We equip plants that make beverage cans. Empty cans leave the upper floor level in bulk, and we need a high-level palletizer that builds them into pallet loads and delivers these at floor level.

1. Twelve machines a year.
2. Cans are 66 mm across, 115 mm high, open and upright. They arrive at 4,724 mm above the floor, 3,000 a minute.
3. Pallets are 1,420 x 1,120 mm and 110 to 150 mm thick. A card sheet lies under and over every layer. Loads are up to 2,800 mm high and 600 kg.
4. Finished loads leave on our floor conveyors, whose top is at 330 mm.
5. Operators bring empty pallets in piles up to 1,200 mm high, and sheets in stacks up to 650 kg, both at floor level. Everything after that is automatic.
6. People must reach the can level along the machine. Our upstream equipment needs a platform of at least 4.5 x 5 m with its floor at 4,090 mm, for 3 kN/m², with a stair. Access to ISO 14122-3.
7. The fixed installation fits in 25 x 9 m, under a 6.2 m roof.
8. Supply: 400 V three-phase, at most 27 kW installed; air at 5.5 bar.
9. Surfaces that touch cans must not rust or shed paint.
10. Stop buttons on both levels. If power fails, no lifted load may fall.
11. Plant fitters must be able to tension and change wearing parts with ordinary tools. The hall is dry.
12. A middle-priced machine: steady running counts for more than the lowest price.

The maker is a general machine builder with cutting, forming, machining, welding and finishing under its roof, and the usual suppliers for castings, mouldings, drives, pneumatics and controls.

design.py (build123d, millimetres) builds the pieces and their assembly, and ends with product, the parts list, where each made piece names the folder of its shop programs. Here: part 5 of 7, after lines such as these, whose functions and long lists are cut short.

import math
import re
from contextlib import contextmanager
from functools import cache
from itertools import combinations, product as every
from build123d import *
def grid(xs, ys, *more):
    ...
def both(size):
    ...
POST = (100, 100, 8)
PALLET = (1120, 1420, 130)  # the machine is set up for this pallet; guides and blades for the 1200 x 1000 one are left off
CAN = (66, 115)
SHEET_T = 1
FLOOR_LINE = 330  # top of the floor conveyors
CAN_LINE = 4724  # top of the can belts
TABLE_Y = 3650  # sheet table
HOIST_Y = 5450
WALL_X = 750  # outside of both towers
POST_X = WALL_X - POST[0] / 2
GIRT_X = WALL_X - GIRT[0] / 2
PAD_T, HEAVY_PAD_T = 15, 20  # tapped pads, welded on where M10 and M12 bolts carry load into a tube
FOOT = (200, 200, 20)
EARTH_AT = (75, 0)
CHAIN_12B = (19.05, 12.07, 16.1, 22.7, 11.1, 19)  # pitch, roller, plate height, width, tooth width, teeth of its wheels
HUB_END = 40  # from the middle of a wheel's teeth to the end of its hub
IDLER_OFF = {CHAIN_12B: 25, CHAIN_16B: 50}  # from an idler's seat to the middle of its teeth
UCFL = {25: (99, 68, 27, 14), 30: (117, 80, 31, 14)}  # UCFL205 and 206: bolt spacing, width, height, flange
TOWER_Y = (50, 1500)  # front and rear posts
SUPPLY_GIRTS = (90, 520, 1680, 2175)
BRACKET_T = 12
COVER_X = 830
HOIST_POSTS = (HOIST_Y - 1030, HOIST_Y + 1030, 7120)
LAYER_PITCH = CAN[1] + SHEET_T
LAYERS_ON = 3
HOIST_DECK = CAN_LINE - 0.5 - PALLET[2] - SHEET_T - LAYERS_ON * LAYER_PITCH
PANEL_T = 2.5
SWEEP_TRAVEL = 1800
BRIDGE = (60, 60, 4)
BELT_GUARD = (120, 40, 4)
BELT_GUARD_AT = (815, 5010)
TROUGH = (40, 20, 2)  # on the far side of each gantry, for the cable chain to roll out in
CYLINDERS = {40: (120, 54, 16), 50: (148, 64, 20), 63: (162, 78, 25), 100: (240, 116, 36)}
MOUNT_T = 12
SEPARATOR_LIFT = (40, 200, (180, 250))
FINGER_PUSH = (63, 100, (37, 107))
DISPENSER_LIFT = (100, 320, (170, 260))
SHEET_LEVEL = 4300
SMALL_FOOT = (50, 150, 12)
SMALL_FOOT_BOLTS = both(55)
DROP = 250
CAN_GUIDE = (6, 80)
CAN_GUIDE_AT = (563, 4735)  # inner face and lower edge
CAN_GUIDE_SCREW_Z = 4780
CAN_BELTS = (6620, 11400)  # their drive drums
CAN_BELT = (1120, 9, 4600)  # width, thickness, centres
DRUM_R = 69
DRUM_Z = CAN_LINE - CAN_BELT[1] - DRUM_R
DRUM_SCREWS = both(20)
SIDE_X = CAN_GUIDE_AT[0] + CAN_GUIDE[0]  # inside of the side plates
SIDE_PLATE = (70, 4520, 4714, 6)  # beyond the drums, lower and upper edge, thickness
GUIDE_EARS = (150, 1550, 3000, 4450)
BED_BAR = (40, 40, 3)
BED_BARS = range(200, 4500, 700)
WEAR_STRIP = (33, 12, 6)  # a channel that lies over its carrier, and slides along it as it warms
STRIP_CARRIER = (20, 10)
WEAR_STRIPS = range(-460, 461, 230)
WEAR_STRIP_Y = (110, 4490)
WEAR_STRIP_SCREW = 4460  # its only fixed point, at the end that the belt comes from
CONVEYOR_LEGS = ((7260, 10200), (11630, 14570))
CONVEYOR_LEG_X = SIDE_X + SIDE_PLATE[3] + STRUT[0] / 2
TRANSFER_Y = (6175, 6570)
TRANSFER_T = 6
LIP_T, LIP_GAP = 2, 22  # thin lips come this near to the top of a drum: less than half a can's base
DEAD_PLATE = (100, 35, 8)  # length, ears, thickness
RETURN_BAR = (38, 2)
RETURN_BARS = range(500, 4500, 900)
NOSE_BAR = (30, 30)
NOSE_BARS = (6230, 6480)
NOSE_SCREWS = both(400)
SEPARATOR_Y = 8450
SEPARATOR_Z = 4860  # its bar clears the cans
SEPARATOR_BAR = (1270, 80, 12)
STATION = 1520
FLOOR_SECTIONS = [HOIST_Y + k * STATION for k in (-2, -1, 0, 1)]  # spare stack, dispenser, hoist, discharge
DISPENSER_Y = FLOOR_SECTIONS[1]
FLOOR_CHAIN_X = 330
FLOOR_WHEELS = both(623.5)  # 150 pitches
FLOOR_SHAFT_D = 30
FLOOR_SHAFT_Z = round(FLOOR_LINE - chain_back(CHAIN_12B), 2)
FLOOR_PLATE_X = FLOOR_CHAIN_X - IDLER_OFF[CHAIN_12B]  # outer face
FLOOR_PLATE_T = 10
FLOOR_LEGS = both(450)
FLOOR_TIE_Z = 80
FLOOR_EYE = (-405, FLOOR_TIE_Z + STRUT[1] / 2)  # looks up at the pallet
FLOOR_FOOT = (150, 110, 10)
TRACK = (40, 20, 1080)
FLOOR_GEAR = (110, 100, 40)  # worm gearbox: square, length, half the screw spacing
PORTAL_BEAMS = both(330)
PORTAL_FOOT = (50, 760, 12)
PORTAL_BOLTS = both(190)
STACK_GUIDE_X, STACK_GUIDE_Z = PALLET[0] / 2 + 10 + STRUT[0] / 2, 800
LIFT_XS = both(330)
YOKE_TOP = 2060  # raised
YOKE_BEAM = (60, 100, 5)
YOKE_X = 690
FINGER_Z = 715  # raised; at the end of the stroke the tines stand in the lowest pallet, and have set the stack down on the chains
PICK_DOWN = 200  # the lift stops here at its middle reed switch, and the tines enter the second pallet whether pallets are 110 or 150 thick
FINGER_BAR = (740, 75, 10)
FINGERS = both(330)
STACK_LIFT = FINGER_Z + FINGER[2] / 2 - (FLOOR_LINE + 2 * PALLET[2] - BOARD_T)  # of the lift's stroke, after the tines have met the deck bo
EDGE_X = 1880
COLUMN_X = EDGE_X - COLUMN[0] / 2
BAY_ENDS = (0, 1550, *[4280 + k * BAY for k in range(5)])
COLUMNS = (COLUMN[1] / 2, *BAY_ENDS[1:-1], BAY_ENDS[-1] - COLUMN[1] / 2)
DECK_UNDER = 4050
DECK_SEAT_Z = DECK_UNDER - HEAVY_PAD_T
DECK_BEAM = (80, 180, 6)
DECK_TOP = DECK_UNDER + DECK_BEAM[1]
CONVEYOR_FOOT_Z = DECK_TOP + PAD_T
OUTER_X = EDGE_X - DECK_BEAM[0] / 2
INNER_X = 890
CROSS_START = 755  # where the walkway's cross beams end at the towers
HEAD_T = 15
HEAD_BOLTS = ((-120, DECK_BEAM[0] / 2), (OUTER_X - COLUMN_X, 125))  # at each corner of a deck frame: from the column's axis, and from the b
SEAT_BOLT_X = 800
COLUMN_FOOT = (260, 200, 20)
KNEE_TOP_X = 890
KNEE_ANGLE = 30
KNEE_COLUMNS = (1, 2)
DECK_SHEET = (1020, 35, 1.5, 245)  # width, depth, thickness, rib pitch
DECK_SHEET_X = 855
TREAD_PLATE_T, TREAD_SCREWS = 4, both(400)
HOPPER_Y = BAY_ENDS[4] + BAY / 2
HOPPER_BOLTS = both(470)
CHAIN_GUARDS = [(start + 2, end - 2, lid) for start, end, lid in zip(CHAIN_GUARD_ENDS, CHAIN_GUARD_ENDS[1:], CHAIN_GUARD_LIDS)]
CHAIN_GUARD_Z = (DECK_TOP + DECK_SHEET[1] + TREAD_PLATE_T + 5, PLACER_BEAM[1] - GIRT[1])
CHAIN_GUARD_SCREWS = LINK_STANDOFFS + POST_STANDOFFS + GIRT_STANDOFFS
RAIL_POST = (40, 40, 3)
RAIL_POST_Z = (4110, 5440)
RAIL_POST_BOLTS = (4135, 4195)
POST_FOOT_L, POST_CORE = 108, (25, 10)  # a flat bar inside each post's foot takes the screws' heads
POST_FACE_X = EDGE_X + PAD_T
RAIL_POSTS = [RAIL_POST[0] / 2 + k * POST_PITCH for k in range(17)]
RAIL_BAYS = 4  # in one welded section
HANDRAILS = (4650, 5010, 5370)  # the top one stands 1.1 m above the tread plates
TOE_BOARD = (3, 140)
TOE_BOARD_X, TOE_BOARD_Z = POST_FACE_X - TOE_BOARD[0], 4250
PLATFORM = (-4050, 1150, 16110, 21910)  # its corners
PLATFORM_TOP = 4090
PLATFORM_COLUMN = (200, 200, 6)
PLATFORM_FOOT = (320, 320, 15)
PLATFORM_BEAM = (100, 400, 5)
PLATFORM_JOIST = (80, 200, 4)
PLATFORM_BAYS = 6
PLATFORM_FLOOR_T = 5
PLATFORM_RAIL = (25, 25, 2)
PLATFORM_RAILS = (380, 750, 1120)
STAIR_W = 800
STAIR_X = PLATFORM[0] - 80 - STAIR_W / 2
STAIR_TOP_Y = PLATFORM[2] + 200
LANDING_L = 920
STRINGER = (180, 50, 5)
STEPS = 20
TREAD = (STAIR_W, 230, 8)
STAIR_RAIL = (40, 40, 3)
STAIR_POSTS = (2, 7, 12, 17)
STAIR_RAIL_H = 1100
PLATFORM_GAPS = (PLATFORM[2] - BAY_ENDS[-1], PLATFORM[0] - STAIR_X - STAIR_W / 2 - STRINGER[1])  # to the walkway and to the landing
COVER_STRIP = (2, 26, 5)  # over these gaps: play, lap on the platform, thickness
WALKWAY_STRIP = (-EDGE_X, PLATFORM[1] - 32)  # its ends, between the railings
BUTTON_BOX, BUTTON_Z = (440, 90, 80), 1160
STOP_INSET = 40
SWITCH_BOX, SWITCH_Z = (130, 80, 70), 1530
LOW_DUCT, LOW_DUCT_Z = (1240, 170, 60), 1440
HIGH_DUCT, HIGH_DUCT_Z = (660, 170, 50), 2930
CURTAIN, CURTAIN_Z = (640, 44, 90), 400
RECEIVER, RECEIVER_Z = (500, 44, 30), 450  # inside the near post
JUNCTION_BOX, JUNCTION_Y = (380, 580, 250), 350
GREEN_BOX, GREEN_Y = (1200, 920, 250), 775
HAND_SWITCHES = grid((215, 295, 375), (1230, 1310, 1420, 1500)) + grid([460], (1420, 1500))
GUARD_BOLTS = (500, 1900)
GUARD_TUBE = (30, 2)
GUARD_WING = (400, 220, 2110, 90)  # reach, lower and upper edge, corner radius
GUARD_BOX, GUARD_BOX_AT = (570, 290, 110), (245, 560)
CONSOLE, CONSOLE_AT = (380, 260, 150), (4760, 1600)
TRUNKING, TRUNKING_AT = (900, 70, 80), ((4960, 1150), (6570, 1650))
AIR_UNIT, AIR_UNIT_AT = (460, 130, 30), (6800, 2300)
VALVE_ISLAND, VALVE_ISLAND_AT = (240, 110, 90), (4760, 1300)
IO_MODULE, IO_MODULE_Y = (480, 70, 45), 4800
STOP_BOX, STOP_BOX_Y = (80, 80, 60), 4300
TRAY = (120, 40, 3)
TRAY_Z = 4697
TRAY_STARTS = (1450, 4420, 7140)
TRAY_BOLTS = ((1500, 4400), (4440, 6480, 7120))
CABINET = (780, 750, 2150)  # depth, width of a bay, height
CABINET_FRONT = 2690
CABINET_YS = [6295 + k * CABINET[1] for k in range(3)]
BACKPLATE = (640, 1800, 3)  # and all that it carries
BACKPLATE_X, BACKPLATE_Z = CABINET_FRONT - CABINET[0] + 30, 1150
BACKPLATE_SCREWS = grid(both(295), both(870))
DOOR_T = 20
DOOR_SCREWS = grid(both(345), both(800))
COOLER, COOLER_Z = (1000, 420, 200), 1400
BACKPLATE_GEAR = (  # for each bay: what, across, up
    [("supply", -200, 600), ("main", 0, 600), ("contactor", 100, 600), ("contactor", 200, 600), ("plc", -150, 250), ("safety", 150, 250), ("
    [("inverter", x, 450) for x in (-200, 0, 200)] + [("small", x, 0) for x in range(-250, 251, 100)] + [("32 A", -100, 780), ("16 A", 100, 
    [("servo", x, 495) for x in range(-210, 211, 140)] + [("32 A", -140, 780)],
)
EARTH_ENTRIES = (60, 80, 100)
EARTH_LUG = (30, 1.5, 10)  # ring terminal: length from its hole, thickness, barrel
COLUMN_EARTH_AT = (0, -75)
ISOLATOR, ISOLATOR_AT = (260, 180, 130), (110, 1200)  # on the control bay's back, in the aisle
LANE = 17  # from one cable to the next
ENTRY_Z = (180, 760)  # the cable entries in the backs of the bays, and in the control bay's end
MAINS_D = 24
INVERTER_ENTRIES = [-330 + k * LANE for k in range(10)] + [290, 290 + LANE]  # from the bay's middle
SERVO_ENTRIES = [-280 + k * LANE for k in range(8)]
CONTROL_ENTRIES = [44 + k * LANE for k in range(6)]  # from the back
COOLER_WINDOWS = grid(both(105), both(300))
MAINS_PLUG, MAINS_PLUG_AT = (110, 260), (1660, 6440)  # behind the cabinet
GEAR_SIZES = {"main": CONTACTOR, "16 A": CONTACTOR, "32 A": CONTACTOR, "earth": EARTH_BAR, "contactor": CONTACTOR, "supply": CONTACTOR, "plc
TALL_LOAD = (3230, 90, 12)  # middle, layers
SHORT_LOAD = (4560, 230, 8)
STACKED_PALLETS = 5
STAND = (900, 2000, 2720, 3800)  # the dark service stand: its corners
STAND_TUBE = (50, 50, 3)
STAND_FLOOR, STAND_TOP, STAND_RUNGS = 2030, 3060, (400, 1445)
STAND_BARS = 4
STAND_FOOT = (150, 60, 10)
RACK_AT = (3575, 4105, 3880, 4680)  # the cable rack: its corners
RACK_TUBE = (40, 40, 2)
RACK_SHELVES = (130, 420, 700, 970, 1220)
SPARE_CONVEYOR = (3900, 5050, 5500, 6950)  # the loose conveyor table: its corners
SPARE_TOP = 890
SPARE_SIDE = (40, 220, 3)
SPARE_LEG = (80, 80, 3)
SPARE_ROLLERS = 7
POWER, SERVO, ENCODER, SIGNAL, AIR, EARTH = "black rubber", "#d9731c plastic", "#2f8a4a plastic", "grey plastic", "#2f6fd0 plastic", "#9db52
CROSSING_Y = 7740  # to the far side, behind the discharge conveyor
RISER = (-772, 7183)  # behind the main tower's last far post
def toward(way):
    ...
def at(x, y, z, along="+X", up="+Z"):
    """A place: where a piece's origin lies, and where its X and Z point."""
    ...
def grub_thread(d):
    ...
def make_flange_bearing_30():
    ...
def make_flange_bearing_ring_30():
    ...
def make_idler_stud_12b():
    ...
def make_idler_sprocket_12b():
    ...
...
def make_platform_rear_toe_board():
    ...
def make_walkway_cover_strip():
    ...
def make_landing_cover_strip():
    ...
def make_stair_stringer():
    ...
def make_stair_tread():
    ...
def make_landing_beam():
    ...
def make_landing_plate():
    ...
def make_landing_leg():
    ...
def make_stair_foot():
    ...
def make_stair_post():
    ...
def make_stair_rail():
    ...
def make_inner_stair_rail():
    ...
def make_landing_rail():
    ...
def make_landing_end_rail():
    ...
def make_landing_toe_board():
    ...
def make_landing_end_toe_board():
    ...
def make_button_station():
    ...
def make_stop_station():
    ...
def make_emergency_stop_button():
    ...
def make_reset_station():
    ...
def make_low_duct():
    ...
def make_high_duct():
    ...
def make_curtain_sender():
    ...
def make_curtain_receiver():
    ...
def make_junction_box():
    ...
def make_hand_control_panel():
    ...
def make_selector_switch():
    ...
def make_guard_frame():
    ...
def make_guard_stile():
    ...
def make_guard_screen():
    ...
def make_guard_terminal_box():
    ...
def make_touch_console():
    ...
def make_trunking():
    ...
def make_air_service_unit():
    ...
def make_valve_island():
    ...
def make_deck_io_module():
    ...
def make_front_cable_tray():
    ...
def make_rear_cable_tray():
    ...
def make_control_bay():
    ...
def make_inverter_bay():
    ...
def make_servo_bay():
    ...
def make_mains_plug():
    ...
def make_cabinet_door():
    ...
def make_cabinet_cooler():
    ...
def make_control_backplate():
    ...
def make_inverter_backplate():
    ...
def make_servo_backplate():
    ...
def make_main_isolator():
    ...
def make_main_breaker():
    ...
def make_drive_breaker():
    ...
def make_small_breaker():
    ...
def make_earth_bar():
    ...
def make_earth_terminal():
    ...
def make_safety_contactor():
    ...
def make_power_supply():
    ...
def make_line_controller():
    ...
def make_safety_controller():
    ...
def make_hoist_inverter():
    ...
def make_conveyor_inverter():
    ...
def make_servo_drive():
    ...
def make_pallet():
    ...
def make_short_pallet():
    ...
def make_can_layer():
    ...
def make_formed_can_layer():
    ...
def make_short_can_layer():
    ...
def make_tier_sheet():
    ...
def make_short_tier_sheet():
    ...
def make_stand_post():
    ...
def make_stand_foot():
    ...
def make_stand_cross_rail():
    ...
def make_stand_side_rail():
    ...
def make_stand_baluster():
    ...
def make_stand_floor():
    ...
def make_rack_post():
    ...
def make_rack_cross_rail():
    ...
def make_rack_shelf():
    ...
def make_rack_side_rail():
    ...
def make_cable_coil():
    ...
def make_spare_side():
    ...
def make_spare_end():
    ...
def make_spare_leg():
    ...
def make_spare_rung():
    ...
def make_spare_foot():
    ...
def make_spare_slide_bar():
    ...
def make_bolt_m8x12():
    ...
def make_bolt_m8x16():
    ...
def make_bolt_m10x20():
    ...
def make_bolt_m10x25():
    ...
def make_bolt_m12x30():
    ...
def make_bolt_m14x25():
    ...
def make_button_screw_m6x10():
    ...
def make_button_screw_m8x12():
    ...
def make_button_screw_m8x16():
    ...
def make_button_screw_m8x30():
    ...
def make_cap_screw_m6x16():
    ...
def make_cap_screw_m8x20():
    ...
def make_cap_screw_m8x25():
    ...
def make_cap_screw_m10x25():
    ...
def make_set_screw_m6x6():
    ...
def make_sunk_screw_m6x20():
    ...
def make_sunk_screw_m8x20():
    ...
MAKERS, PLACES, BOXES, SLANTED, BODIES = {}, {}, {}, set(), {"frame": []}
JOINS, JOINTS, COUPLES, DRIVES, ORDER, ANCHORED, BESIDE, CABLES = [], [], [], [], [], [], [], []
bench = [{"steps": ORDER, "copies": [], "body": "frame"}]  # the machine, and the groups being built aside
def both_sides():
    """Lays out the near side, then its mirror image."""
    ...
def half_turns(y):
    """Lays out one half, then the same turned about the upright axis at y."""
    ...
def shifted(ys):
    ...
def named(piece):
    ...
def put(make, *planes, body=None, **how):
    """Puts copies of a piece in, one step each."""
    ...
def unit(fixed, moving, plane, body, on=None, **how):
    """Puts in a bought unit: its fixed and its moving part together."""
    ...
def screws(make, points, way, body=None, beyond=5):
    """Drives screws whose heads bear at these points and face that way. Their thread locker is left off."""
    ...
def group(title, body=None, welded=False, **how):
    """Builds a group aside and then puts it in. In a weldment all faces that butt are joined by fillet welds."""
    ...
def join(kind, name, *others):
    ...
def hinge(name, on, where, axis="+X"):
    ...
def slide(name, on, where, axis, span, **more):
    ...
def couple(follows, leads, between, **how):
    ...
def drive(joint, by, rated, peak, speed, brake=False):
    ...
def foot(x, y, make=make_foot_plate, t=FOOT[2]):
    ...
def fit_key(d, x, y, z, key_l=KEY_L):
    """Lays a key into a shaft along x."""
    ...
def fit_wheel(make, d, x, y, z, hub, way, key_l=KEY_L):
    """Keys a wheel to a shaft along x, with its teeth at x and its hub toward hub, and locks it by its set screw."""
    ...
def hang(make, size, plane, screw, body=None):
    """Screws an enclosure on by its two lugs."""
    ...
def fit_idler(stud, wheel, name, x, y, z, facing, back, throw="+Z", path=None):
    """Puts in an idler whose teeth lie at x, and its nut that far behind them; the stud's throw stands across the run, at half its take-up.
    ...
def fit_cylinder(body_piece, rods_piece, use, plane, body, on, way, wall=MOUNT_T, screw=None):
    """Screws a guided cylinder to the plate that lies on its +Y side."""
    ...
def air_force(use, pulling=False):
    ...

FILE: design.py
def build_can_conveyors():
    spare, _, high, t = SIDE_PLATE
    strip_top = CAN_LINE - CAN_BELT[1]
    bed_top = strip_top - WEAR_STRIP[2] - STRIP_CARRIER[1]
    for name, y0, legs in zip(("forming belt", "infeed belt"), CAN_BELTS, CONVEYOR_LEGS):
        with group(name, way="+Z"):
            with group("conveyor frame", welded=True):
                put(make_bed_bar, *[at(-SIDE_X, y0 + y, bed_top - BED_BAR[1] / 2) for y in BED_BARS])
                put(make_strip_carrier, *[at(x, y0 + WEAR_STRIP_Y[0], bed_top + STRIP_CARRIER[1] / 2, "+Y") for x in WEAR_STRIPS], way="+Z")
                put(make_return_bar, *[at(-SIDE_X, y0 + y, DRUM_Z - DRUM_R - CAN_BELT[1] - RETURN_BAR[0] / 2 - 0.5) for y in RETURN_BARS])
                if name == "forming belt":
                    nose_z = CAN_LINE - TRANSFER_T - NOSE_BAR[1] / 2
                    put(make_nose_bar, *[at(-SIDE_X, y, nose_z) for y in NOSE_BARS])
                    put(make_nose_arm, *[at(x, NOSE_BARS[0] - NOSE_BAR[0], nose_z, "+Y") for x in both(SIDE_X + t / 2)])
                for side in both_sides():
                    put(make_conveyor_side, at(SIDE_X + t / 2, y0, DRUM_Z, "+Y", "+X"), way="+X")
                    for y in legs:
                        put(make_conveyor_leg, at(CONVEYOR_LEG_X, y, CONVEYOR_FOOT_Z + SMALL_FOOT[2], "+Z", "+X"))
                        put(make_small_foot, at(CONVEYOR_LEG_X, y, CONVEYOR_FOOT_Z + SMALL_FOOT[2] / 2, "+Y"))
                if name == "infeed belt":
                    put(make_dead_plate, at(0, y0 - spare + DEAD_PLATE[1] - DEAD_PLATE[0] - 5, high + DEAD_PLATE[2] / 2), way="+Z")
                    put(make_dead_plate_skin, at(0, (CAN_BELTS[0] + CAN_BELT[2] + y0) / 2, CAN_LINE - LIP_T / 2), way="+Z")
            put(make_wear_strip, *[at(x, y0 + WEAR_STRIP_Y[0], strip_top, "+Y", "-Z") for x in WEAR_STRIPS], way="+Z")
            screws(make_sunk_screw_m6x20, [(x, y0 + WEAR_STRIP_SCREW, strip_top) for x in WEAR_STRIPS], "+Z")
            motor = unit(make_drum_motor_axle, make_drum_motor_shell, at(0, y0, DRUM_Z), name, way="-Z")
            tail = unit(make_tail_drum_axle, make_tail_drum_shell, at(0, y0 + CAN_BELT[2], DRUM_Z), name + " tail", way="-Z")
            for side in both_sides():
                screws(make_bolt_m10x20, [(SIDE_X + t, y0 + y + dy, DRUM_Z) for y in (0, CAN_BELT[2]) for dy in DRUM_SCREWS], "+X")
                put(make_can_guide, at(SIDE_X - CAN_GUIDE[0] / 2, y0 - spare, CAN_GUIDE_AT[1] + CAN_GUIDE[1] / 2, "+Y"), way="+Z")
                screws(make_button_screw_m8x12, [(SIDE_X + t, y0 + y, CAN_GUIDE_SCREW_Z) for y in GUIDE_EARS], "+X")
            if name == "forming belt":
                build_separator()
                with group("transfer plate", welded=True, way="+Z"):
                    put(make_transfer_plate, at(0, TRANSFER_Y[0], CAN_LINE - TRANSFER_T / 2))
                    put(make_transfer_lip, at(0, TRANSFER_Y[1], CAN_LINE - LIP_T / 2))
                screws(make_sunk_screw_m8x20, [(x, y, CAN_LINE) for x in NOSE_SCREWS for y in NOSE_BARS], "+Z")
            belt = put(make_mat_top_chain, at(0, y0, DRUM_Z, "+Y", "+X"), in_place="wound")[0]
        screws(make_bolt_m10x25, [(x + dx, y, CONVEYOR_FOOT_Z + SMALL_FOOT[2]) for x in both(CONVEYOR_LEG_X) for dx in SMALL_FOOT_BOLTS for y in legs], "+Z")
        hinge(name, "frame", (0, y0, DRUM_Z))
        hinge(name + " tail", "frame", (0, y0 + CAN_BELT[2], DRUM_Z))
        couple(name + " tail", name, (tail[1], motor[1]), belt=belt)
        drive(name, motor, 150, 270, 55 * 6)


def build_separator():
    x = SIDE_X + SIDE_PLATE[3] + CYLINDERS[SEPARATOR_LIFT[0]][1] / 2
    for side in half_turns(SEPARATOR_Y):
        parts = fit_cylinder(make_separator_cylinder, make_separator_cylinder_rods, SEPARATOR_LIFT, at(x, SEPARATOR_Y, SEPARATOR_Z, "+Y"), "separator", "frame", "+X", SIDE_PLATE[3], make_cap_screw_m8x20)
    with group("separator", "separator", welded=True, way="+Z"):
        put(make_separator_bar, at(0, SEPARATOR_Y, SEPARATOR_Z + SEPARATOR_BAR[2] / 2))
        put(make_separator_comb, at(0, SEPARATOR_Y, SEPARATOR_Z, "+X", "-Y"))
    screws(make_cap_screw_m8x25, [(bx, SEPARATOR_Y + y, SEPARATOR_Z + SEPARATOR_BAR[2]) for bx, y in separator_screws()], "+Z", "separator")
    slide("separator", "frame", (0, SEPARATOR_Y, SEPARATOR_Z), "+Z", (0, SEPARATOR_LIFT[1]))
    drive("separator", parts, 2 * air_force(SEPARATOR_LIFT, True), 2 * air_force(SEPARATOR_LIFT), 400)


def build_floor_conveyors():
    tail, head = FLOOR_WHEELS
    z, inner = FLOOR_SHAFT_Z, FLOOR_PLATE_X - FLOOR_PLATE_T
    track_z = FLOOR_LINE - CHAIN_12B[2] - TRACK[1] / 2 - 0.05
    for k in shifted(FLOOR_SECTIONS):
        name = f"floor conveyor {k}"
        with group(name, path=[(0, 0, 400), (0, 9000, 0)] if k > 2 else [(0, 0, 30), (2500, 0, 0)] if k == 1 else [(0, 0, 30), (0, 0, 400), (0, 9000, 0)]):
            with group("floor frame", welded=True):
                put(make_floor_tie, *[at(-inner, y, FLOOR_TIE_Z) for y in FLOOR_LEGS])
                put(make_sensor_lug, at(0, FLOOR_EYE[0] - 5, FLOOR_EYE[1] + 5))
                for side in both_sides():
                    put(make_floor_side, at(inner + FLOOR_PLATE_T / 2, 0, z, "+Y", "+X"))
                    put(make_chain_track, at(FLOOR_PLATE_X + TRACK[0] / 2, -TRACK[2] / 2, track_z, "+Y"))
                    for y in FLOOR_LEGS:
                        foot(FLOOR_PLATE_X, y, make_floor_foot, FLOOR_FOOT[2])
            put(make_photo_eye, at(0, *FLOOR_EYE, up="-Z"), way="-Z", travel=30)
            motor = unit(make_floor_gearmotor, make_floor_gearmotor_output, at(-inner, head, z, "+Z", "+X"), name, way="+Z")
            screws(make_cap_screw_m8x20, [(-FLOOR_PLATE_X, head + y, z + dz) for y, dz in floor_gear_holes()], "-X")
            plane = at(inner, head, z, "+Y", "-X")
            unit(make_flange_bearing_30, make_flange_bearing_ring_30, plane, name, way="+Z")
            screws(make_bolt_m14x25, [(inner - UCFL[FLOOR_SHAFT_D][3], head + y, z) for y in both(UCFL[FLOOR_SHAFT_D][0] / 2)], "-X")
            with group("floor shaft", name, way="-X"):
                put(make_floor_shaft, at(-FLOOR_CHAIN_X - HUB_END, head, z))
                fit_key(FLOOR_SHAFT_D, floor_gear_x() + FLOOR_GEAR[1] / 2, head, z)
            screws(make_set_screw_m6x6, [tuple(plane.from_local_coords(grub_thread(FLOOR_SHAFT_D)[0][1]))], "+Y", name)
            for side in both_sides():
                bench[-1]["body"] = name
                wheel = fit_wheel(make_floor_sprocket, FLOOR_SHAFT_D, FLOOR_CHAIN_X, head, z, "+X", "+X")
                bench[-1]["body"] = "frame"
                idler = fit_idler(make_idler_stud_12b, make_idler_sprocket_12b, f"{side} floor idler {k}", FLOOR_CHAIN_X, tail, z, "+X", IDLER_OFF[CHAIN_12B] + FLOOR_PLATE_T)
                chain = put(make_floor_chain, at(FLOOR_CHAIN_X, tail, z, "+Y", "+X"), in_place="wound")[0]
                couple(f"{side} floor idler {k}", name, (idler, wheel), belt=chain)
        hinge(name, "frame", (0, head, z))
        drive(name, motor, 110, 200, 1400 * 6 / 30)


def build_dispenser():
    under, y = portal_under(), DISPENSER_Y
    behind = y + CYLINDERS[DISPENSER_LIFT[0]][1] / 2
    with group("dispenser portal", welded=True, path=[(0, 0, 10), (2500, 0, 0)]):
        put(make_portal_foot, *[at(x, y - PORTAL_FOOT[1] / 2, under - PORTAL_FOOT[2] / 2, "+Y") for x in both(GIRT_X)])
        put(make_portal_beam, *[at(-WALL_X, by, under + POST[1] / 2) for by in (y + PORTAL_BEAMS[0], behind + MOUNT_T + POST[0] / 2, y + PORTAL_BEAMS[1])])
        put(make_lift_mount, *[at(x, behind + MOUNT_T / 2, YOKE_TOP, "+X", "-Y") for x in LIFT_XS])
        put(make_small_pad, *[at(x, y + dy, under - PAD_T / 2, "+Y") for x, dy in grid(both(STACK_GUIDE_X), PORTAL_BEAMS)])
    screws(make_bolt_m10x25, [(x, y + dy, under) for x in both(GIRT_X) for dy in PORTAL_BOLTS], "+Z")
    for x, dy in grid(both(STACK_GUIDE_X), PORTAL_BEAMS):
        with group("stack guide", welded=True, way="-Z", travel=100):
            put(make_stack_guide, at(x, y + dy, STACK_GUIDE_Z, "+Z", "+X"))
            put(make_small_foot, at(x, y + dy, under - PAD_T - SMALL_FOOT[2] / 2, "+Y"))
        screws(make_bolt_m10x25, [(x + dx, y + dy, under - PAD_T - SMALL_FOOT[2]) for dx in SMALL_FOOT_BOLTS], "-Z")
    for x in LIFT_XS:
        lift = fit_cylinder(make_lift_cylinder, make_lift_cylinder_rods, DISPENSER_LIFT, at(x, y, YOKE_TOP, "-X", "-Z"), "dispenser lift", "frame", "-Y")
    with group("dispenser yoke", "dispenser lift", welded=True, path=[(0, 0, -160), (2000, 0, 0)]):
        put(make_yoke_beam, at(-YOKE_X, y, YOKE_TOP - MOUNT_T - YOKE_BEAM[1] / 2))
        put(make_yoke_pad, *[at(x, y, YOKE_TOP - MOUNT_T / 2) for x in LIFT_XS])
        for side in half_turns(y):
            put(make_yoke_leg, at(YOKE_X - BRIDGE[0] / 2, y, finger_mount_z() + MOUNT_T, "+Z", "+X"))
            put(make_finger_mount, at(YOKE_X, y, finger_mount_z() + MOUNT_T / 2, "-Y"))
    screws(make_cap_screw_m8x25, [(x + dx, y + dy, YOKE_TOP - MOUNT_T) for x in LIFT_XS for dx, dy in tool_holes(DISPENSER_LIFT)], "-Z", "dispenser lift")
    slide("dispenser lift", "frame", (0, y, YOKE_TOP), "+Z", (-DISPENSER_LIFT[1], 0))
    drive("dispenser lift", lift, 2 * air_force(DISPENSER_LIFT, True), 2 * air_force(DISPENSER_LIFT), 100)
    for side in half_turns(y):
        name = f"{side} dispenser fork"
        push = fit_cylinder(make_finger_cylinder, make_finger_cylinder_rods, FINGER_PUSH, at(YOKE_X, y, FINGER_Z, "-Y", "-X"), name, "dispenser lift", "+X")
        with group("fork", name, welded=True, way="-X", travel=10):
            put(make_fork_bar, at(YOKE_X - FINGER_BAR[2] / 2, y, FINGER_Z, "+Y", "+X"))
            put(make_fork_tine, *[at(YOKE_X - FINGER_BAR[2], y + dy, FINGER_Z, "-X") for dy in FINGERS])
        screws(make_cap_screw_m8x20, [(YOKE_X - FINGER_BAR[2], y + dy, FINGER_Z + dz) for dy, dz in tool_holes(FINGER_PUSH)], "-X", name)
        slide(name, "dispenser lift", (YOKE_X, y, FINGER_Z), "-X", (0, FINGER_PUSH[1]), after={"dispenser lift": -PICK_DOWN})
        drive(name, push, air_force(FINGER_PUSH, True), air_force(FINGER_PUSH), 200)


def stand_column(k):
    y, end = COLUMNS[k], k in (0, len(COLUMNS) - 1)
    with group("column", welded=True, way="+X", travel=300):
        foot(COLUMN_X, y, make_column_foot, COLUMN_FOOT[2])
        put(make_column, at(COLUMN_X, y, COLUMN_FOOT[2], "+Z", "+Y"))
        put(make_end_column_head if end else make_column_head, at(COLUMN_X, y, DECK_SEAT_Z - HEAD_T / 2, "+X", "-Z" if k == len(COLUMNS) - 1 else "+Z"))
        if k in KNEE_COLUMNS:
            lean = math.radians(KNEE_ANGLE)
            put(make_knee_brace, at(KNEE_TOP_X, y, DECK_SEAT_Z - HEAD_T, (math.sin(lean), 0, -math.cos(lean)), "-Y"), way="-X")
            put(make_knee_head, at(KNEE_TOP_X, y, DECK_SEAT_Z - HEAD_T / 2), way="+Z")


def build_walkway():
    z, half, pad_z = DECK_UNDER + DECK_BEAM[1] / 2, DECK_BEAM[0] / 2, DECK_UNDER - HEAVY_PAD_T / 2
    kinds = (
        (make_short_edge_beam, make_short_inner_beam, make_short_deck_sheet, make_short_tread_plate),
        (make_middle_edge_beam, make_middle_inner_beam, make_middle_deck_sheet, make_middle_tread_plate),
        (make_long_edge_beam, make_long_inner_beam, make_long_deck_sheet, make_long_tread_plate),
        (make_long_edge_beam, make_long_inner_beam, make_mezzanine_deck_sheet, make_mezzanine_tread_plate),
    )
    for side in both_sides():
        for k in range(0 if side == "near" else 3, len(COLUMNS)):
            stand_column(k)
    for bay, (y0, y1) in enumerate(zip(BAY_ENDS, BAY_ENDS[1:])):
        wide, ends, kind = bay >= 3, (y0 + half, y1 - half), min(bay, 3)
        sides = both_sides if wide else lambda: ["near"]
        edge_piece, inner_piece, sheet, tread = kinds[kind]
        with group("deck frame", welded=True, path=[(0, 0, 2), (3000, 0, 0)] if not wide else None, way="+Z"):
            put(make_mezzanine_cross_beam if wide else make_walkway_cross_beam, *[at(DECK_BEAM[0] - EDGE_X if wide else CROSS_START, y, z) for y in ends])
            if wide:
                put(make_mezzanine_joist, at(half - INNER_X, (y0 + y1) / 2, z))
            for side in sides():
                put(inner_piece, at(INNER_X, y0 + DECK_BEAM[0], z, "+Y"))
                put(edge_piece, at(OUTER_X, y0, z, "+Y"))
                put(make_corner_pad, at(COLUMN_X, y0, pad_z), at(COLUMN_X, y1, pad_z, up="-Z"))
                put(make_post_pad, *[at(EDGE_X + PAD_T / 2, y, RAIL_POST_Z[0], "+Z", "+X") for y in RAIL_POSTS if y0 < y < y1])
                put(make_small_pad, *[at(CONVEYOR_LEG_X, y, DECK_TOP + PAD_T / 2, "+Y") for y in sum(CONVEYOR_LEGS, ()) if y0 < y < y1])
            if not wide:
                put(make_deck_pad, *[at(SEAT_BOLT_X, y, pad_z) for y in ends])
        for side in half_turns((y0 + y1) / 2) if wide else ["near"]:
            screws(make_bolt_m12x30, [(COLUMN_X + x, y, DECK_SEAT_Z - HEAD_T) for x, dy in HEAD_BOLTS for y in (y0 + dy, y1 - dy)], "-Z")
            middle, top = DECK_SHEET_X + DECK_SHEET[0] / 2, DECK_TOP + DECK_SHEET[1]
            put(sheet, at(middle, y0, DECK_TOP, "+Y"), way="+Z")
            screws(make_button_screw_m8x12, [(x, y0 + y, DECK_TOP + DECK_SHEET[2]) for x in (INNER_X, OUTER_X) for y in deck_screws(kind)], "+Z")
            put(tread, at(middle, y0, top + TREAD_PLATE_T / 2, "+Y"), way="+Z")
            screws(make_button_screw_m8x16, [(middle + x, y0 + y, top + TREAD_PLATE_T) for y, x in tread_screws(kind)], "+Z")
        if not wide:
            seats = zip(ends, (BRACKET_T if bay == 0 else HEAD_T, BRACKET_T if bay == 2 else HEAD_T))
            screws(make_bolt_m12x30, [(SEAT_BOLT_X, y, DECK_SEAT_Z - t) for y, t in seats], "-Z")
    put(make_reject_hopper, at(0, HOPPER_Y, DECK_UNDER), way="-Z", travel=100)
    screws(make_cap_screw_m6x16, [(x, HOPPER_Y, DECK_UNDER - 8) for x in HOPPER_BOLTS], "-Z")


def fit_chain_guards():
    for make, (start, *_) in zip((make_front_chain_guard, make_middle_chain_guard, make_rear_chain_guard), CHAIN_GUARDS):
        put(make, at(COVER_X + PANEL_T / 2, start, CHAIN_GUARD_Z[0], "+Y", "+X"), way="+X")
    screws(make_button_screw_m8x16, [(COVER_X + PANEL_T, y, z) for y, z in CHAIN_GUARD_SCREWS], "+X")


def build_railings():
    """Welded sections; the rails of each reach into the next section's first post."""
    x, wall = POST_FACE_X + RAIL_POST[0] / 2, POST_FACE_X + RAIL_POST[2]
    for side in both_sides():
        start = RAIL_POSTS[0 if side == "near" else 2 * RAIL_BAYS]
        for first in range(RAIL_POSTS.index(start), len(RAIL_POSTS), RAIL_BAYS):
            ys = RAIL_POSTS[first : first + RAIL_BAYS]
            with group("railing", path=[(0, 30, 0), (600, 0, 0)]):
                with group("railing section", welded=True):
                    posts = put(make_rail_post, *[at(x, y, RAIL_POST_Z[0], "+Z", "+X") for y in ys])
                    put(make_post_core, *[at(wall + POST_CORE[1] / 2, y, RAIL_POST_Z[0], "+Z", "+X") for y in ys], way="-Z", travel=POST_FOOT_L + 5)
                    if len(ys) > 1:
                        put(make_handrail, *[at(x, ys[0] + 1, z, "+Y") for z in HANDRAILS], way="+Y")
                        put(make_toe_board, at(TOE_BOARD_X + TOE_BOARD[0] / 2, ys[0] + 1, TOE_BOARD_Z + TOE_BOARD[1] / 2, "+Y"))
                for post, y in zip(posts, ys):
                    join("press", post, *put(make_post_plug, at(x, y, RAIL_POST_Z[1]), way="+Z", travel=20))
                for y, way in ((start, "-Y"), (RAIL_POSTS[-1], "+Y")):
                    if y in ys:
                        face = y + toward(way).Y * RAIL_POST[0] / 2
                        join("snap", posts[0], *put(make_rail_hole_plug, *[at(x, face, z, "+X", way) for z in HANDRAILS], way=way, travel=20))
            screws(make_cap_screw_m10x25, [(wall + POST_CORE[1], y, z) for y in ys for z in RAIL_POST_BOLTS], "+X", beyond=RAIL_POST[0])


def spread(first, last, count):
    return [first + (last - first) * k / (count - 1) for k in range(count)]

def build_platform():
    x0, x1, y0, y1 = PLATFORM
    half, inset, t = PLATFORM_BEAM[0] / 2, PLATFORM_COLUMN[0] / 2, PLATFORM_FOOT[2]
    under, top = platform_under(), PLATFORM_TOP - PLATFORM_FLOOR_T
    beam_xs, bays = spread(x0 + half, x1 - half, 3), spread(y0, y1, PLATFORM_BAYS + 1)
    with group("platform", welded=True, way="+Y"):
        for x, y in grid(spread(x0 + inset, x1 - inset, 3), spread(y0 + inset, y1 - inset, 3)):
            foot(x, y, make_platform_foot, t)
            put(make_platform_column, at(x, y, t, "+Z", "+X"))
            put(make_platform_head, at(x, y, under - t / 2))
        put(make_platform_cross_beam, *[at(x0, y, (under + top) / 2) for y in (y0 + half, y1 - half)])
        put(make_platform_side_beam, *[at(x, y0 + 2 * half, (under + top) / 2, "+Y") for x in beam_xs])
        put(make_platform_joist, *[at(x + half, y, top - PLATFORM_JOIST[1] / 2) for x, y in grid(beam_xs[:2], bays[1:-1])])
        put(make_platform_floor, *[at(x, (a + b) / 2, top + PLATFORM_FLOOR_T / 2) for x in spread(x0, x1, 5)[1::2] for a, b in zip(bays, bays[1:])])
        off = (STAIR_RAIL[0] + PLATFORM_RAIL[0]) / 2
        put(make_platform_post, *[at(x1 - half, y, PLATFORM_TOP, "+Z", "+X") for y in spread(y0 + half, y1 - half, PLATFORM_BAYS)])
        put(make_platform_post, *[at(x, y0 + half, PLATFORM_TOP, "+Z", "+X") for x in spread(x0 + half, -EDGE_X - 150, 3)])
        landing_end = STAIR_TOP_Y + LANDING_L
        put(make_platform_post, *[at(x0 + half, y, PLATFORM_TOP, "+Z", "+X") for y in spread(landing_end + half, y1 - half, PLATFORM_BAYS - 1)])
        put(make_platform_post, *[at(x, y1 - half, PLATFORM_TOP, "+Z", "+X") for x in spread(x0, x1, PLATFORM_BAYS)[1:-1]])
        edge, toe_z = (STAIR_RAIL[0] + TOE_BOARD[0]) / 2, PLATFORM_TOP + TOE_BOARD[1] / 2
        put(make_platform_far_toe_board, at(x0 + half - edge, landing_end, toe_z, "+Y"))
        put(make_platform_rear_toe_board, at(x0 + half - STAIR_RAIL[0] / 2 + 5, y1 - half + edge, toe_z))
        put(make_platform_toe_board, at(x1 - half + edge, y0, toe_z, "+Y"))
        put(make_platform_front_toe_board, at(x0, y0 + half - edge, toe_z))
        play, lap, strip_t = COVER_STRIP
        to_walkway, to_landing = [(lap + play - width) / 2 for width in PLATFORM_GAPS]
        put(make_walkway_cover_strip, at(sum(WALKWAY_STRIP) / 2, y0 + to_walkway, PLATFORM_TOP + strip_t / 2))
        put(make_landing_cover_strip, at(x0 + to_landing, STAIR_TOP_Y + LANDING_L / 2, PLATFORM_TOP + strip_t / 2, "+Y"))
        for z in PLATFORM_RAILS:
            put(make_platform_far_rail, at(x0 + half - off, landing_end, PLATFORM_TOP + z, "+Y"))
            put(make_platform_rear_rail, at(x0 + half - STAIR_RAIL[0] / 2 + 5, y1 - half + off, PLATFORM_TOP + z))
            put(make_platform_rail, at(x1 - half + off, y0, PLATFORM_TOP + z, "+Y"))
            put(make_platform_front_rail, at(x0, y0 + half - off, PLATFORM_TOP + z))


def build_stair():
    top, slope = PLATFORM_TOP, math.sqrt(0.5)
    sides = [STAIR_X + x for x in both((STAIR_W + STRINGER[1]) / 2)]
    run = top - 160
    y0, off = STAIR_TOP_Y - run, (STRINGER[1] + STAIR_RAIL[0]) / 2
    outer, inner = sides[0] - off, sides[1] + off
    with group("stair", welded=True, way="-X"):
        put(make_stair_tread, *[at(STAIR_X, y0 + top * k / STEPS - 45, top * k / STEPS - TREAD[2] / 2) for k in range(1, STEPS)])
        for x, way in zip(sides, ("-X", "+X")):
            foot(x, y0, make_stair_foot)
            put(make_stair_stringer, at(x, y0, FOOT[2], (0, slope, slope), "+X"), way=way)
            put(make_landing_beam, at(x, STAIR_TOP_Y, top - TREAD[2] - 140, "+Y"), way="+Y")
            foot(x, STAIR_TOP_Y + LANDING_L / 2, make_stair_foot)
            put(make_landing_leg, at(x, STAIR_TOP_Y + LANDING_L / 2, FOOT[2], "+Z", "+X"), way="+Y")
        put(make_landing_plate, at(STAIR_X, STAIR_TOP_Y + LANDING_L / 2, top - TREAD[2] / 2), way="+Z")
        toe_x, toe_z = sides[0] - (STRINGER[1] - TOE_BOARD[0]) / 2, top + TOE_BOARD[1] / 2
        put(make_landing_toe_board, at(toe_x, STAIR_TOP_Y, toe_z, "+Y"), way="+Z")
        put(make_landing_end_toe_board, at(toe_x + TOE_BOARD[0] / 2, STAIR_TOP_Y + LANDING_L - 60 + (STAIR_RAIL[0] + TOE_BOARD[0]) / 2, toe_z), way="+Z")
        for x, way in ((outer, "-X"), (inner, "+X")):
            put(make_stair_post, *[at(x, y0 + top * k / STEPS, top * k / STEPS - 80, "+Z", "+X") for k in STAIR_POSTS], way=way)
        put(make_stair_post, *[at(outer, STAIR_TOP_Y + y, top - 130, "+Z", "+X") for y in (60, LANDING_L - 60)], way="-X")
        put(make_stair_post, at(sides[1], STAIR_TOP_Y + LANDING_L - 60, top, "+Z", "+X"), way="+Z")
        for height in (STAIR_RAIL_H / 2 + 30, STAIR_RAIL_H):
            put(make_landing_end_rail, at(outer + STAIR_RAIL[0] / 2, STAIR_TOP_Y + LANDING_L - 60, top + height - 20), way="+Y")
            put(make_stair_rail, at(outer - STAIR_RAIL[0], y0 + 300, 300 + height, (0, slope, slope), "+X"), way="-X")
            put(make_inner_stair_rail, at(inner + STAIR_RAIL[0], y0 + 300, 300 + height, (0, slope, slope), "+X"), way="+X")
            put(make_landing_rail, at(outer, STAIR_TOP_Y + 80, top + height - 20, "+Y"), way="-X")


def fit_tower_electrics():
    screw = make_button_screw_m8x12
    hang(make_button_station, BUTTON_BOX, at(POST_X, 0, BUTTON_Z, "+Z", "-Y"), screw)
    put(make_emergency_stop_button, at(POST_X, -BUTTON_BOX[2], BUTTON_Z + BUTTON_BOX[0] / 2 - STOP_INSET, "+Z", "-Y"), way="-Y", travel=20)
    hang(make_reset_station, SWITCH_BOX, at(POST_X, 0, SWITCH_Z, "+Z", "-Y"), screw)
    for make, size, z in ((make_low_duct, LOW_DUCT, LOW_DUCT_Z), (make_high_duct, HIGH_DUCT, HIGH_DUCT_Z), (make_curtain_sender, CURTAIN, CURTAIN_Z)):
        hang(make, size, at(-POST_X, 0, z, "+Z", "-Y"), screw)
    hang(make_curtain_receiver, RECEIVER, at(WALL_X - POST[0], TOWER_Y[0], RECEIVER_Z, "+Z", "-X"), screw)
    hang(make_junction_box, JUNCTION_BOX, at(WALL_X, JUNCTION_Y, SUPPLY_GIRTS[1], "+Y", "+X"), screw)
    hang(make_hand_control_panel, GREEN_BOX, at(-WALL_X, GREEN_Y, SUPPLY_GIRTS[2], "-Y", "-X"), screw)
    put(make_selector_switch, *[at(-WALL_X, y, z, "+Z", "+X") for y, z in HAND_SWITCHES], way="+X", travel=20)
    x, y = -WALL_X - 8, TOWER_Y[0]
    with group("guard wing", welded=True, way="-X"):
        put(make_guard_stile, at(x + 4, y, GUARD_WING[1] - 30, "+Z", "+X"))
        put(make_guard_frame, at(x, y - 25, 0, "-X", "+Y"), way="-X")
        put(make_guard_screen, at(x, y - 25 - GUARD_TUBE[0] / 2 - 1.5, 0, "-X", "+Y"), way="-Y")
    screws(make_cap_screw_m8x20, [(x, y, z) for z in GUARD_BOLTS], "-X")
    hang(make_guard_terminal_box, GUARD_BOX, at(x - GUARD_BOX_AT[0], y - 25 - GUARD_TUBE[0] / 2 - 3, GUARD_BOX_AT[1], "+Z", "-Y"), make_button_screw_m6x10)


def fit_panel_electrics():
    x, screw = WALL_X + PANEL_T, make_button_screw_m6x10
    for half in half_turns(HOIST_Y):
        hang(make_touch_console, CONSOLE, at(x, *CONSOLE_AT, "+Y", "+X"), screw)
    hang(make_valve_island, VALVE_ISLAND, at(x, *VALVE_ISLAND_AT, "+Y", "+X"), screw)
    hang(make_air_service_unit, AIR_UNIT, at(x, *AIR_UNIT_AT, "+Z", "+X"), screw)
    for spot in TRUNKING_AT:
        hang(make_trunking, TRUNKING, at(x, *spot, "+Y", "+X"), screw)
    x, z = BELT_GUARD_AT[0], BELT_GUARD_AT[1] + BELT_GUARD[0] / 2
    hang(make_deck_io_module, IO_MODULE, at(x, IO_MODULE_Y, z, "+Y", "+X"), screw)
    hang(make_stop_station, STOP_BOX, at(x, STOP_BOX_Y, z, "+Y", "+X"), screw)
    put(make_emergency_stop_button, at(x + STOP_BOX[2], STOP_BOX_Y, z, "+Y", "+X"), way="+X", travel=20)
    for tray, start, ys in zip((make_front_cable_tray, make_rear_cable_tray), TRAY_STARTS, TRAY_BOLTS):
        put(tray, at(-WALL_X - TRAY[0] / 2, start, TRAY_Z, "+Y"), way="-X")
        screws(make_bolt_m8x12, [(-WALL_X - TRAY[2], y, TRAY_Z + TRAY[1] / 2) for y in ys], "-X")


def earth_points():
    """On the feet of the supply tower, the main tower and a column of the walkway: place, and the way that the wire leaves."""
    tower_x = POST_X + EARTH_AT[0]
    return [(tower_x, TOWER_Y[1], "+Y"), (tower_x, HOIST_POSTS[2], "-Y"), (COLUMN_X, COLUMNS[3] + COLUMN_EARTH_AT[1], "-Y")]


def build_cabinet():
    gear = {"main": make_main_breaker, "32 A": make_drive_breaker, "16 A": make_small_breaker, "earth": make_earth_bar, "contactor": make_safety_contactor, "supply": make_power_supply,
            "plc": make_line_controller, "safety": make_safety_controller, "inverter": make_hoist_inverter, "small": make_conveyor_inverter, "servo": make_servo_drive}
    bays = ((make_control_bay, make_control_backplate), (make_inverter_bay, make_inverter_backplate), (make_servo_bay, make_servo_backplate))
    face = BACKPLATE_X + BACKPLATE[2]
    for x, y, way in earth_points():
        put(make_earth_terminal, at(x, y, FOOT[2], way), way="+Z", travel=15)
        screws(make_bolt_m8x16, [(x, y, FOOT[2] + EARTH_LUG[1])], "+Z")
    for y, (bay, plate_piece), devices in zip(CABINET_YS, bays, BACKPLATE_GEAR):
        with group("cabinet bay", way="+X"):
            ANCHORED.extend(put(bay, at(CABINET_FRONT, y, 0)))
            with group("backplate", way="+X"):
                put(plate_piece, at(face - BACKPLATE[2] / 2, y, BACKPLATE_Z, "+Y", "+X"))
                for kind, across, up in devices:
                    hang(gear[kind], GEAR_SIZES[kind], at(face, y + across, BACKPLATE_Z + up, "+Z", "+X"), make_button_screw_m6x10)
            screws(make_button_screw_m8x12, [(face, y + dy, BACKPLATE_Z + z) for dy, z in BACKPLATE_SCREWS], "+X")
            put(make_cabinet_door, at(CABINET_FRONT, y, 0), way="+X")
            screws(make_button_screw_m8x30, [(CABINET_FRONT + DOOR_T, y + dy, BACKPLATE_Z + z) for dy, z in DOOR_SCREWS], "+X")
    hang(make_main_isolator, ISOLATOR, at(CABINET_FRONT - CABINET[0], CABINET_YS[0] + ISOLATOR_AT[0], ISOLATOR_AT[1], "+Z", "-X"), make_button_screw_m8x12)
    put(make_mains_plug, at(*MAINS_PLUG_AT, MAINS_PLUG[0] / 2, "-Z", "+Y"), way="+Z", travel=100)
    hang(make_cabinet_cooler, COOLER, at(CABINET_FRONT - CABINET[0] / 2, CABINET_YS[0] - CABINET[1] / 2, COOLER_Z, "+Z", "-Y"), make_button_screw_m8x12)


def stack_load(pieces, plane, layers, body=None, **how):
    """A pallet with a sheet, then layers of cans with a sheet on each; all of it only rests."""
    pallet_piece, layer_piece, sheet_piece = pieces
    with group("load", body, **how):
        names = put(pallet_piece, plane)
        for k in range(layers + 1):
            z = PALLET[2] + k * LAYER_PITCH
            if k:
                names += put(layer_piece, plane.offset(z - CAN[1]), way="+Z")
            names += put(sheet_piece, plane.offset(z + SHEET_T / 2), way="+Z")
    for upper, lower in zip(names[1:], names):
        join("rests", upper, lower)
    return names


def load_machine():
    """The load being built on the hoist, and the sheet that waits on the table."""
    stack_load((make_pallet, make_can_layer, make_tier_sheet), at(0, HOIST_Y, HOIST_DECK), LAYERS_ON, "load", way="+Z")
    # It stands on the deck bars, and leaves on the floor chains that rise between them
    slide("load", "main hoist", (0, HOIST_Y, HOIST_DECK), "+Y", (0, STATION), lifts_off=True, comes_out=True, after={"main hoist": FLOOR_LINE - HOIST_DECK})
    join("rests", *put(make_tier_sheet, at(0, TABLE_Y, SHEET_LEVEL - SHEET_T / 2), way="+Z"), *named("Table top"))


def feed_machine():
    """The layer that stands formed on the belt."""
    y = HOIST_Y + SWEEP_TRAVEL
    put(make_formed_can_layer, at(0, y, CAN_LINE), body="layer", way="+Z")
    slide("layer", "load", (0, y, CAN_LINE), "-Y", (0, SWEEP_TRAVEL), loose=True, after={"layer drop": DROP})


def stack_pallets():
    with group("pallet stack", path=[(0, 0, 20), (0, -1500, 0), (2500, 0, 0)]):
        stack = [put(make_pallet, at(0, DISPENSER_Y, FLOOR_LINE + k * PALLET[2]), body="upper pallets" if k else "frame", way="+Z")[0] for k in range(STACKED_PALLETS)]
    join("rests", stack[0], *named("Floor chain")[2:4])
    for upper, lower in zip(stack[2:], stack[1:]):
        join("rests", upper, lower)
    # They lie on the lowest pallet until the tines lift them
    slide("upper pallets", "frame", (0, DISPENSER_Y, FLOOR_LINE + PALLET[2]), "+Z", (0, STACK_LIFT), loose=True)


def stand_loads():
    BESIDE.extend(stack_load((make_pallet, make_can_layer, make_tier_sheet), at(*TALL_LOAD[:2], 0, "+Y"), TALL_LOAD[2], way="-Y"))
    BESIDE.extend(stack_load((make_short_pallet, make_short_can_layer, make_short_tier_sheet), at(*SHORT_LOAD[:2], 0), SHORT_LOAD[2], way="-Y"))


def frame_posts(make, box, tube, z=0):
    x0, x1, y0, y1 = box
    xs, ys = (x0 + tube[0] / 2, x1 - tube[0] / 2), (y0 + tube[0] / 2, y1 - tube[0] / 2)
    put(make, *[at(x, y, z, "+Z", "+X") for x, y in grid(xs, ys)])
    return xs, ys


def build_shop_equipment():
    with group("service stand", welded=True, way="+X"):
        xs, ys = frame_posts(make_stand_post, STAND, STAND_TUBE, STAND_FOOT[2])
        for x, y in grid(xs, ys):
            ANCHORED.extend(put(make_stand_foot, at(x, y, STAND_FOOT[2] / 2, "+Y"), way="-Z"))
        half = STAND_TUBE[0] / 2
        for z in (*STAND_RUNGS, STAND_FLOOR - 2 * half, STAND_FLOOR, STAND_TOP - half):
            put(make_stand_cross_rail, *[at(xs[0] + half, y, z) for y in ys])
            put(make_stand_side_rail, *[at(x, ys[0] + half, z, "+Y") for x in xs])
        put(make_stand_floor, at(sum(xs) / 2, sum(ys) / 2, STAND_FLOOR))
        for k in range(1, STAND_BARS + 1):
            x, y = [a + (b - a) * k / (STAND_BARS + 1) for a, b in (xs, ys)]
            put(make_stand_baluster, *[at(bx, by, STAND_FLOOR + half, "+Z", "+X") for bx, by in ((x, ys[0]), (x, ys[1]), (xs[1], y))])
    before = len(BOXES)
    with group("cable rack", way="+X"):
        with group("rack frame", welded=True):
            xs, ys = frame_posts(make_rack_post, RACK_AT, RACK_TUBE)
            half, shelves = RACK_TUBE[0] / 2, []
            for z in RACK_SHELVES:
                put(make_rack_cross_rail, *[at(xs[0] + half, y, z) for y in ys])
                put(make_rack_side_rail, *[at(x, ys[0] + half, z, "+Y") for x in xs])
                shelves += put(make_rack_shelf, at(sum(xs) / 2, sum(ys) / 2, z + half + 1))
        for shelf, z in zip(shelves, RACK_SHELVES):
            join("rests", *put(make_cable_coil, at(sum(xs) / 2, ys[0] + 250, z + half + 2), way="-Y"), shelf)
    x0, x1, y0, y1 = SPARE_CONVEYOR
    with group("conveyor table", welded=True, way="+X"):
        z, wall = SPARE_TOP - SPARE_SIDE[1] / 2, SPARE_SIDE[0]
        put(make_spare_side, *[at(x0, y, z) for y in (y0 + wall / 2, y1 - wall / 2)])
        put(make_spare_end, *[at(x, y0 + wall, z, "+Y") for x in (x0 + wall / 2, x1 - wall / 2)])
        put(make_spare_slide_bar, *[at(x0 + (x1 - x0) * k / (SPARE_ROLLERS + 1), y0 + wall, SPARE_TOP - 35, "+Y") for k in range(1, SPARE_ROLLERS + 1)])
        half = SPARE_LEG[0] / 2
        for x in (x0 + half, x1 - half):
            for y in (y0 + half, y1 - half):
                put(make_spare_leg, at(x, y, FLOOR_FOOT[2], "+Z", "+X"))
                put(make_spare_foot, at(x, y, FLOOR_FOOT[2] / 2))
            put(make_spare_rung, at(x, y0 + 2 * half, 320, "+Y"))
    BESIDE.extend(list(BOXES)[before:])


def legs(body, points, d):
    """A cable's points on one body; it takes each corner on a radius of four diameters."""
    points = [Vector(*p) for p in points]
    ways = [(end - start).normalized() for start, end in zip(points, points[1:])]
    lengths = [(end - start).length for start, end in zip(points, points[1:])]
    through = [(points[0], ways[0])]
    for k, corner in enumerate(points[1:-1]):
        radius = min(4 * d, 0.48 * lengths[k] * (1 + (k == 0)), 0.48 * lengths[k + 1] * (1 + (k == len(ways) - 2)))
        through += [(corner - ways[k] * radius, ways[k]), (corner + ways[k + 1] * radius, ways[k + 1])]
    return [[body, [round(v, 1) for v in spot], [round(v, 3) for v in way]] for spot, way in through + [(points[-1], ways[-1])]]


def route(start, *moves):
    """Points from a start; each move gives the coordinates that change."""
    points = [tuple(start)]
    for move in moves:
        points.append(tuple(move.get(axis, value) for axis, value in zip("xyz", points[-1])))
    return points


def to(**coordinates):
    return coordinates


def cable(d, finish, points, on="frame", **moving):
    """A cable on one body, which may go on through a loop to the points on another; the links of the gantries' cable chains are left off."""
    through = legs(on, points, d) + [entry for body, more in moving.items() for entry in legs(body.replace("_", " "), more, d)]
    CABLES.append({"d": d, "finish": finish, "through": through})


def terminal(bay, k, end, across=0, sunk=20):
    """A point on the top (end 1) or the underside (end -1) of the k-th device in a bay, that far behind its front."""
    kind, y, z = BACKPLATE_GEAR[bay][k]
    length, _, depth = GEAR_SIZES[kind]
    return (BACKPLATE_X + BACKPLATE[2] + depth - sunk, CABINET_YS[bay] + y + across, BACKPLATE_Z + z + end * length / 2)


def jumper(d, finish, start, end, z):
    """From one terminal to another, by a level run at that height."""
    straight = start[:2] == end[:2]
    cable(d, finish, [start, end] if straight else route(start, to(z=z), to(x=end[0], y=end[1]), to(z=end[2])))


def from_back(bay, device, entry, d, across=0):
    """From a drive's underside, out through its bay's back and down to the floor."""
    y = CABINET_YS[bay] + (None, INVERTER_ENTRIES, SERVO_ENTRIES)[bay][entry]
    return route(terminal(bay, device, -1, across), to(z=950), to(y=y, z=400), to(z=ENTRY_Z[0]), to(x=CABINET_FRONT - CABINET[0] - 120), to(z=d / 2))


def from_end(k, d):
    """From the safety controller (1 and 3) or the line controller, out through the control bay's end and down to the floor."""
    x, end = CABINET_FRONT - CABINET[0] + CONTROL_ENTRIES[k], CABINET_YS[0] - CABINET[1] / 2
    device = 5 if k in (1, 3) else 4
    return route(terminal(0, device, -1, 30 * k - 75), to(z=1150), to(x=x, z=950), to(z=ENTRY_Z[1]), to(y=end - 100 - k * LANE), to(z=d / 2))


def on(points, *moves):
    return points[:-1] + route(points[-1], *moves)


def up_riser(points, k, z=None):
    """Across the floor and up the far riser in lane k: to a height, or else into the tray."""
    x, layer = RISER[0] - LANE * (k % 5), k // 5
    return on(points, to(x=1500 - k * LANE), to(y=CROSSING_Y + k * LANE), to(x=x), to(y=RISER[1] + 12 * layer, z=45), to(z=z or TRAY_Z + 14 + LANE * layer))


def wire_cabinet():
    supply, main, first, second, plc, safety, auxiliary, earth = range(8)
    back, middle = CABINET_FRONT - CABINET[0], CABINET_YS[0]
    gland = lambda across: (back - ISOLATOR[2] / 2, middle + ISOLATOR_AT[0] + across, ISOLATOR_AT[1] - ISOLATOR[0] / 2)
    plug_x, plug_y = MAINS_PLUG_AT
    cable(MAINS_D, POWER, route(gland(55), to(z=500), to(x=plug_x, y=plug_y - 140, z=300), to(z=MAINS_PLUG[0] / 2), to(y=plug_y)))
    cable(MAINS_D, POWER, route(terminal(0, main, -1), to(z=ENTRY_Z[0]), to(x=back - 100), to(z=500), to(x=gland(0)[0], y=gland(-55)[1], z=800), to(z=gland(0)[2])))
    for k, (x, y, way) in enumerate(earth_points()):
        lane, away = (1100, 1120, 1560)[k], toward(way).Y
        out = route(terminal(0, earth, -1, 10 * k - 10, 15), to(z=420), to(x=back + 110, y=middle + EARTH_ENTRIES[k], z=300), to(z=ENTRY_Z[0]), to(x=back - 130), to(z=4))
        cable(8, EARTH, on(out, to(x=lane), to(y=y + 220 * away), to(x=x), to(y=y + 120 * away, z=FOOT[2] + EARTH_LUG[2] / 2), to(y=y + EARTH_LUG[0] * away)))
    jumper(12, POWER, terminal(0, main, 1, -18), terminal(0, auxiliary, 1), 1900)
    jumper(16, POWER, terminal(0, main, 1, 18), terminal(0, first, 1), 1900)
    jumper(16, POWER, terminal(0, first, -1, 15), terminal(0, second, -1, -15), 1610)
    jumper(8, POWER, terminal(0, auxiliary, -1, -15), terminal(0, supply, -1, 22), 1630)
    cooler = (CABINET_FRONT - CABINET[0] / 2 + COOLER_WINDOWS[0][0], middle - CABINET[1] / 2, COOLER_Z + COOLER_WINDOWS[1][1])
    cable(8, POWER, route(terminal(0, auxiliary, -1, 15), to(z=1620), to(x=cooler[0]), to(y=cooler[1] + 120, z=cooler[2]), to(y=cooler[1])))
    jumper(8, SIGNAL, terminal(0, supply, -1, -10, 30), terminal(0, plc, 1, -60), None)
    jumper(8, SIGNAL, terminal(0, plc, 1, 90, 70), terminal(0, safety, 1, -110, 70), 1530)
    for contactor, across in ((first, -15), (second, 15)):
        coil = terminal(0, contactor, -1, across, 70)
        jumper(6, "red plastic", (*coil[:2], terminal(0, safety, 1)[2]), coil, None)
    # The contactors feed a breaker for each row of drives; power, and the fieldbus with safe torque off, loop from drive to drive
    hoists, conveyors, servos = [(1, k) for k in range(3)], [(1, k) for k in range(3, 9)], [(2, k) for k in range(4)]
    breakers = [(1, 9), (1, 10), (2, 4)]
    for one, other in zip([(0, second)] + breakers, breakers):
        jumper(16, POWER, terminal(*one, 1, 18), terminal(*other, 1, -18), 2060)
    jumper(12, POWER, terminal(*breakers[0], -1), terminal(*hoists[0], 1, -20), 1820)
    jumper(12, POWER, terminal(*breakers[2], -1), terminal(*servos[0], 1, -20), 1820)
    x, y, z = terminal(*conveyors[0], 1, -20)
    cable(10, POWER, route(terminal(*breakers[1], -1), to(z=1830), to(x=x + 130), to(z=1380), to(x=x, y=y), to(z=z)))
    jumper(6, ENCODER, terminal(0, safety, 1, 115, 55), terminal(*hoists[0], 1, -20, 55), 1850)
    jumper(6, ENCODER, terminal(*hoists[0], -1, -70, 55), terminal(*conveyors[0], 1, -20, 55), 1360)
    for d, finish, sunk, rows in ((12, POWER, 20, (hoists, servos, conveyors)), (6, ENCODER, 55, (hoists + servos, conveyors))):
        for row in rows:
            for one, other in zip(row, row[1:]):
                start = terminal(*one, 1, 20, sunk)
                jumper(d, finish, start, terminal(*other, 1, -20, sunk), start[2] + 55)


def in_trough(trough, d):
    return trough[1] + TROUGH[2] + d / 2
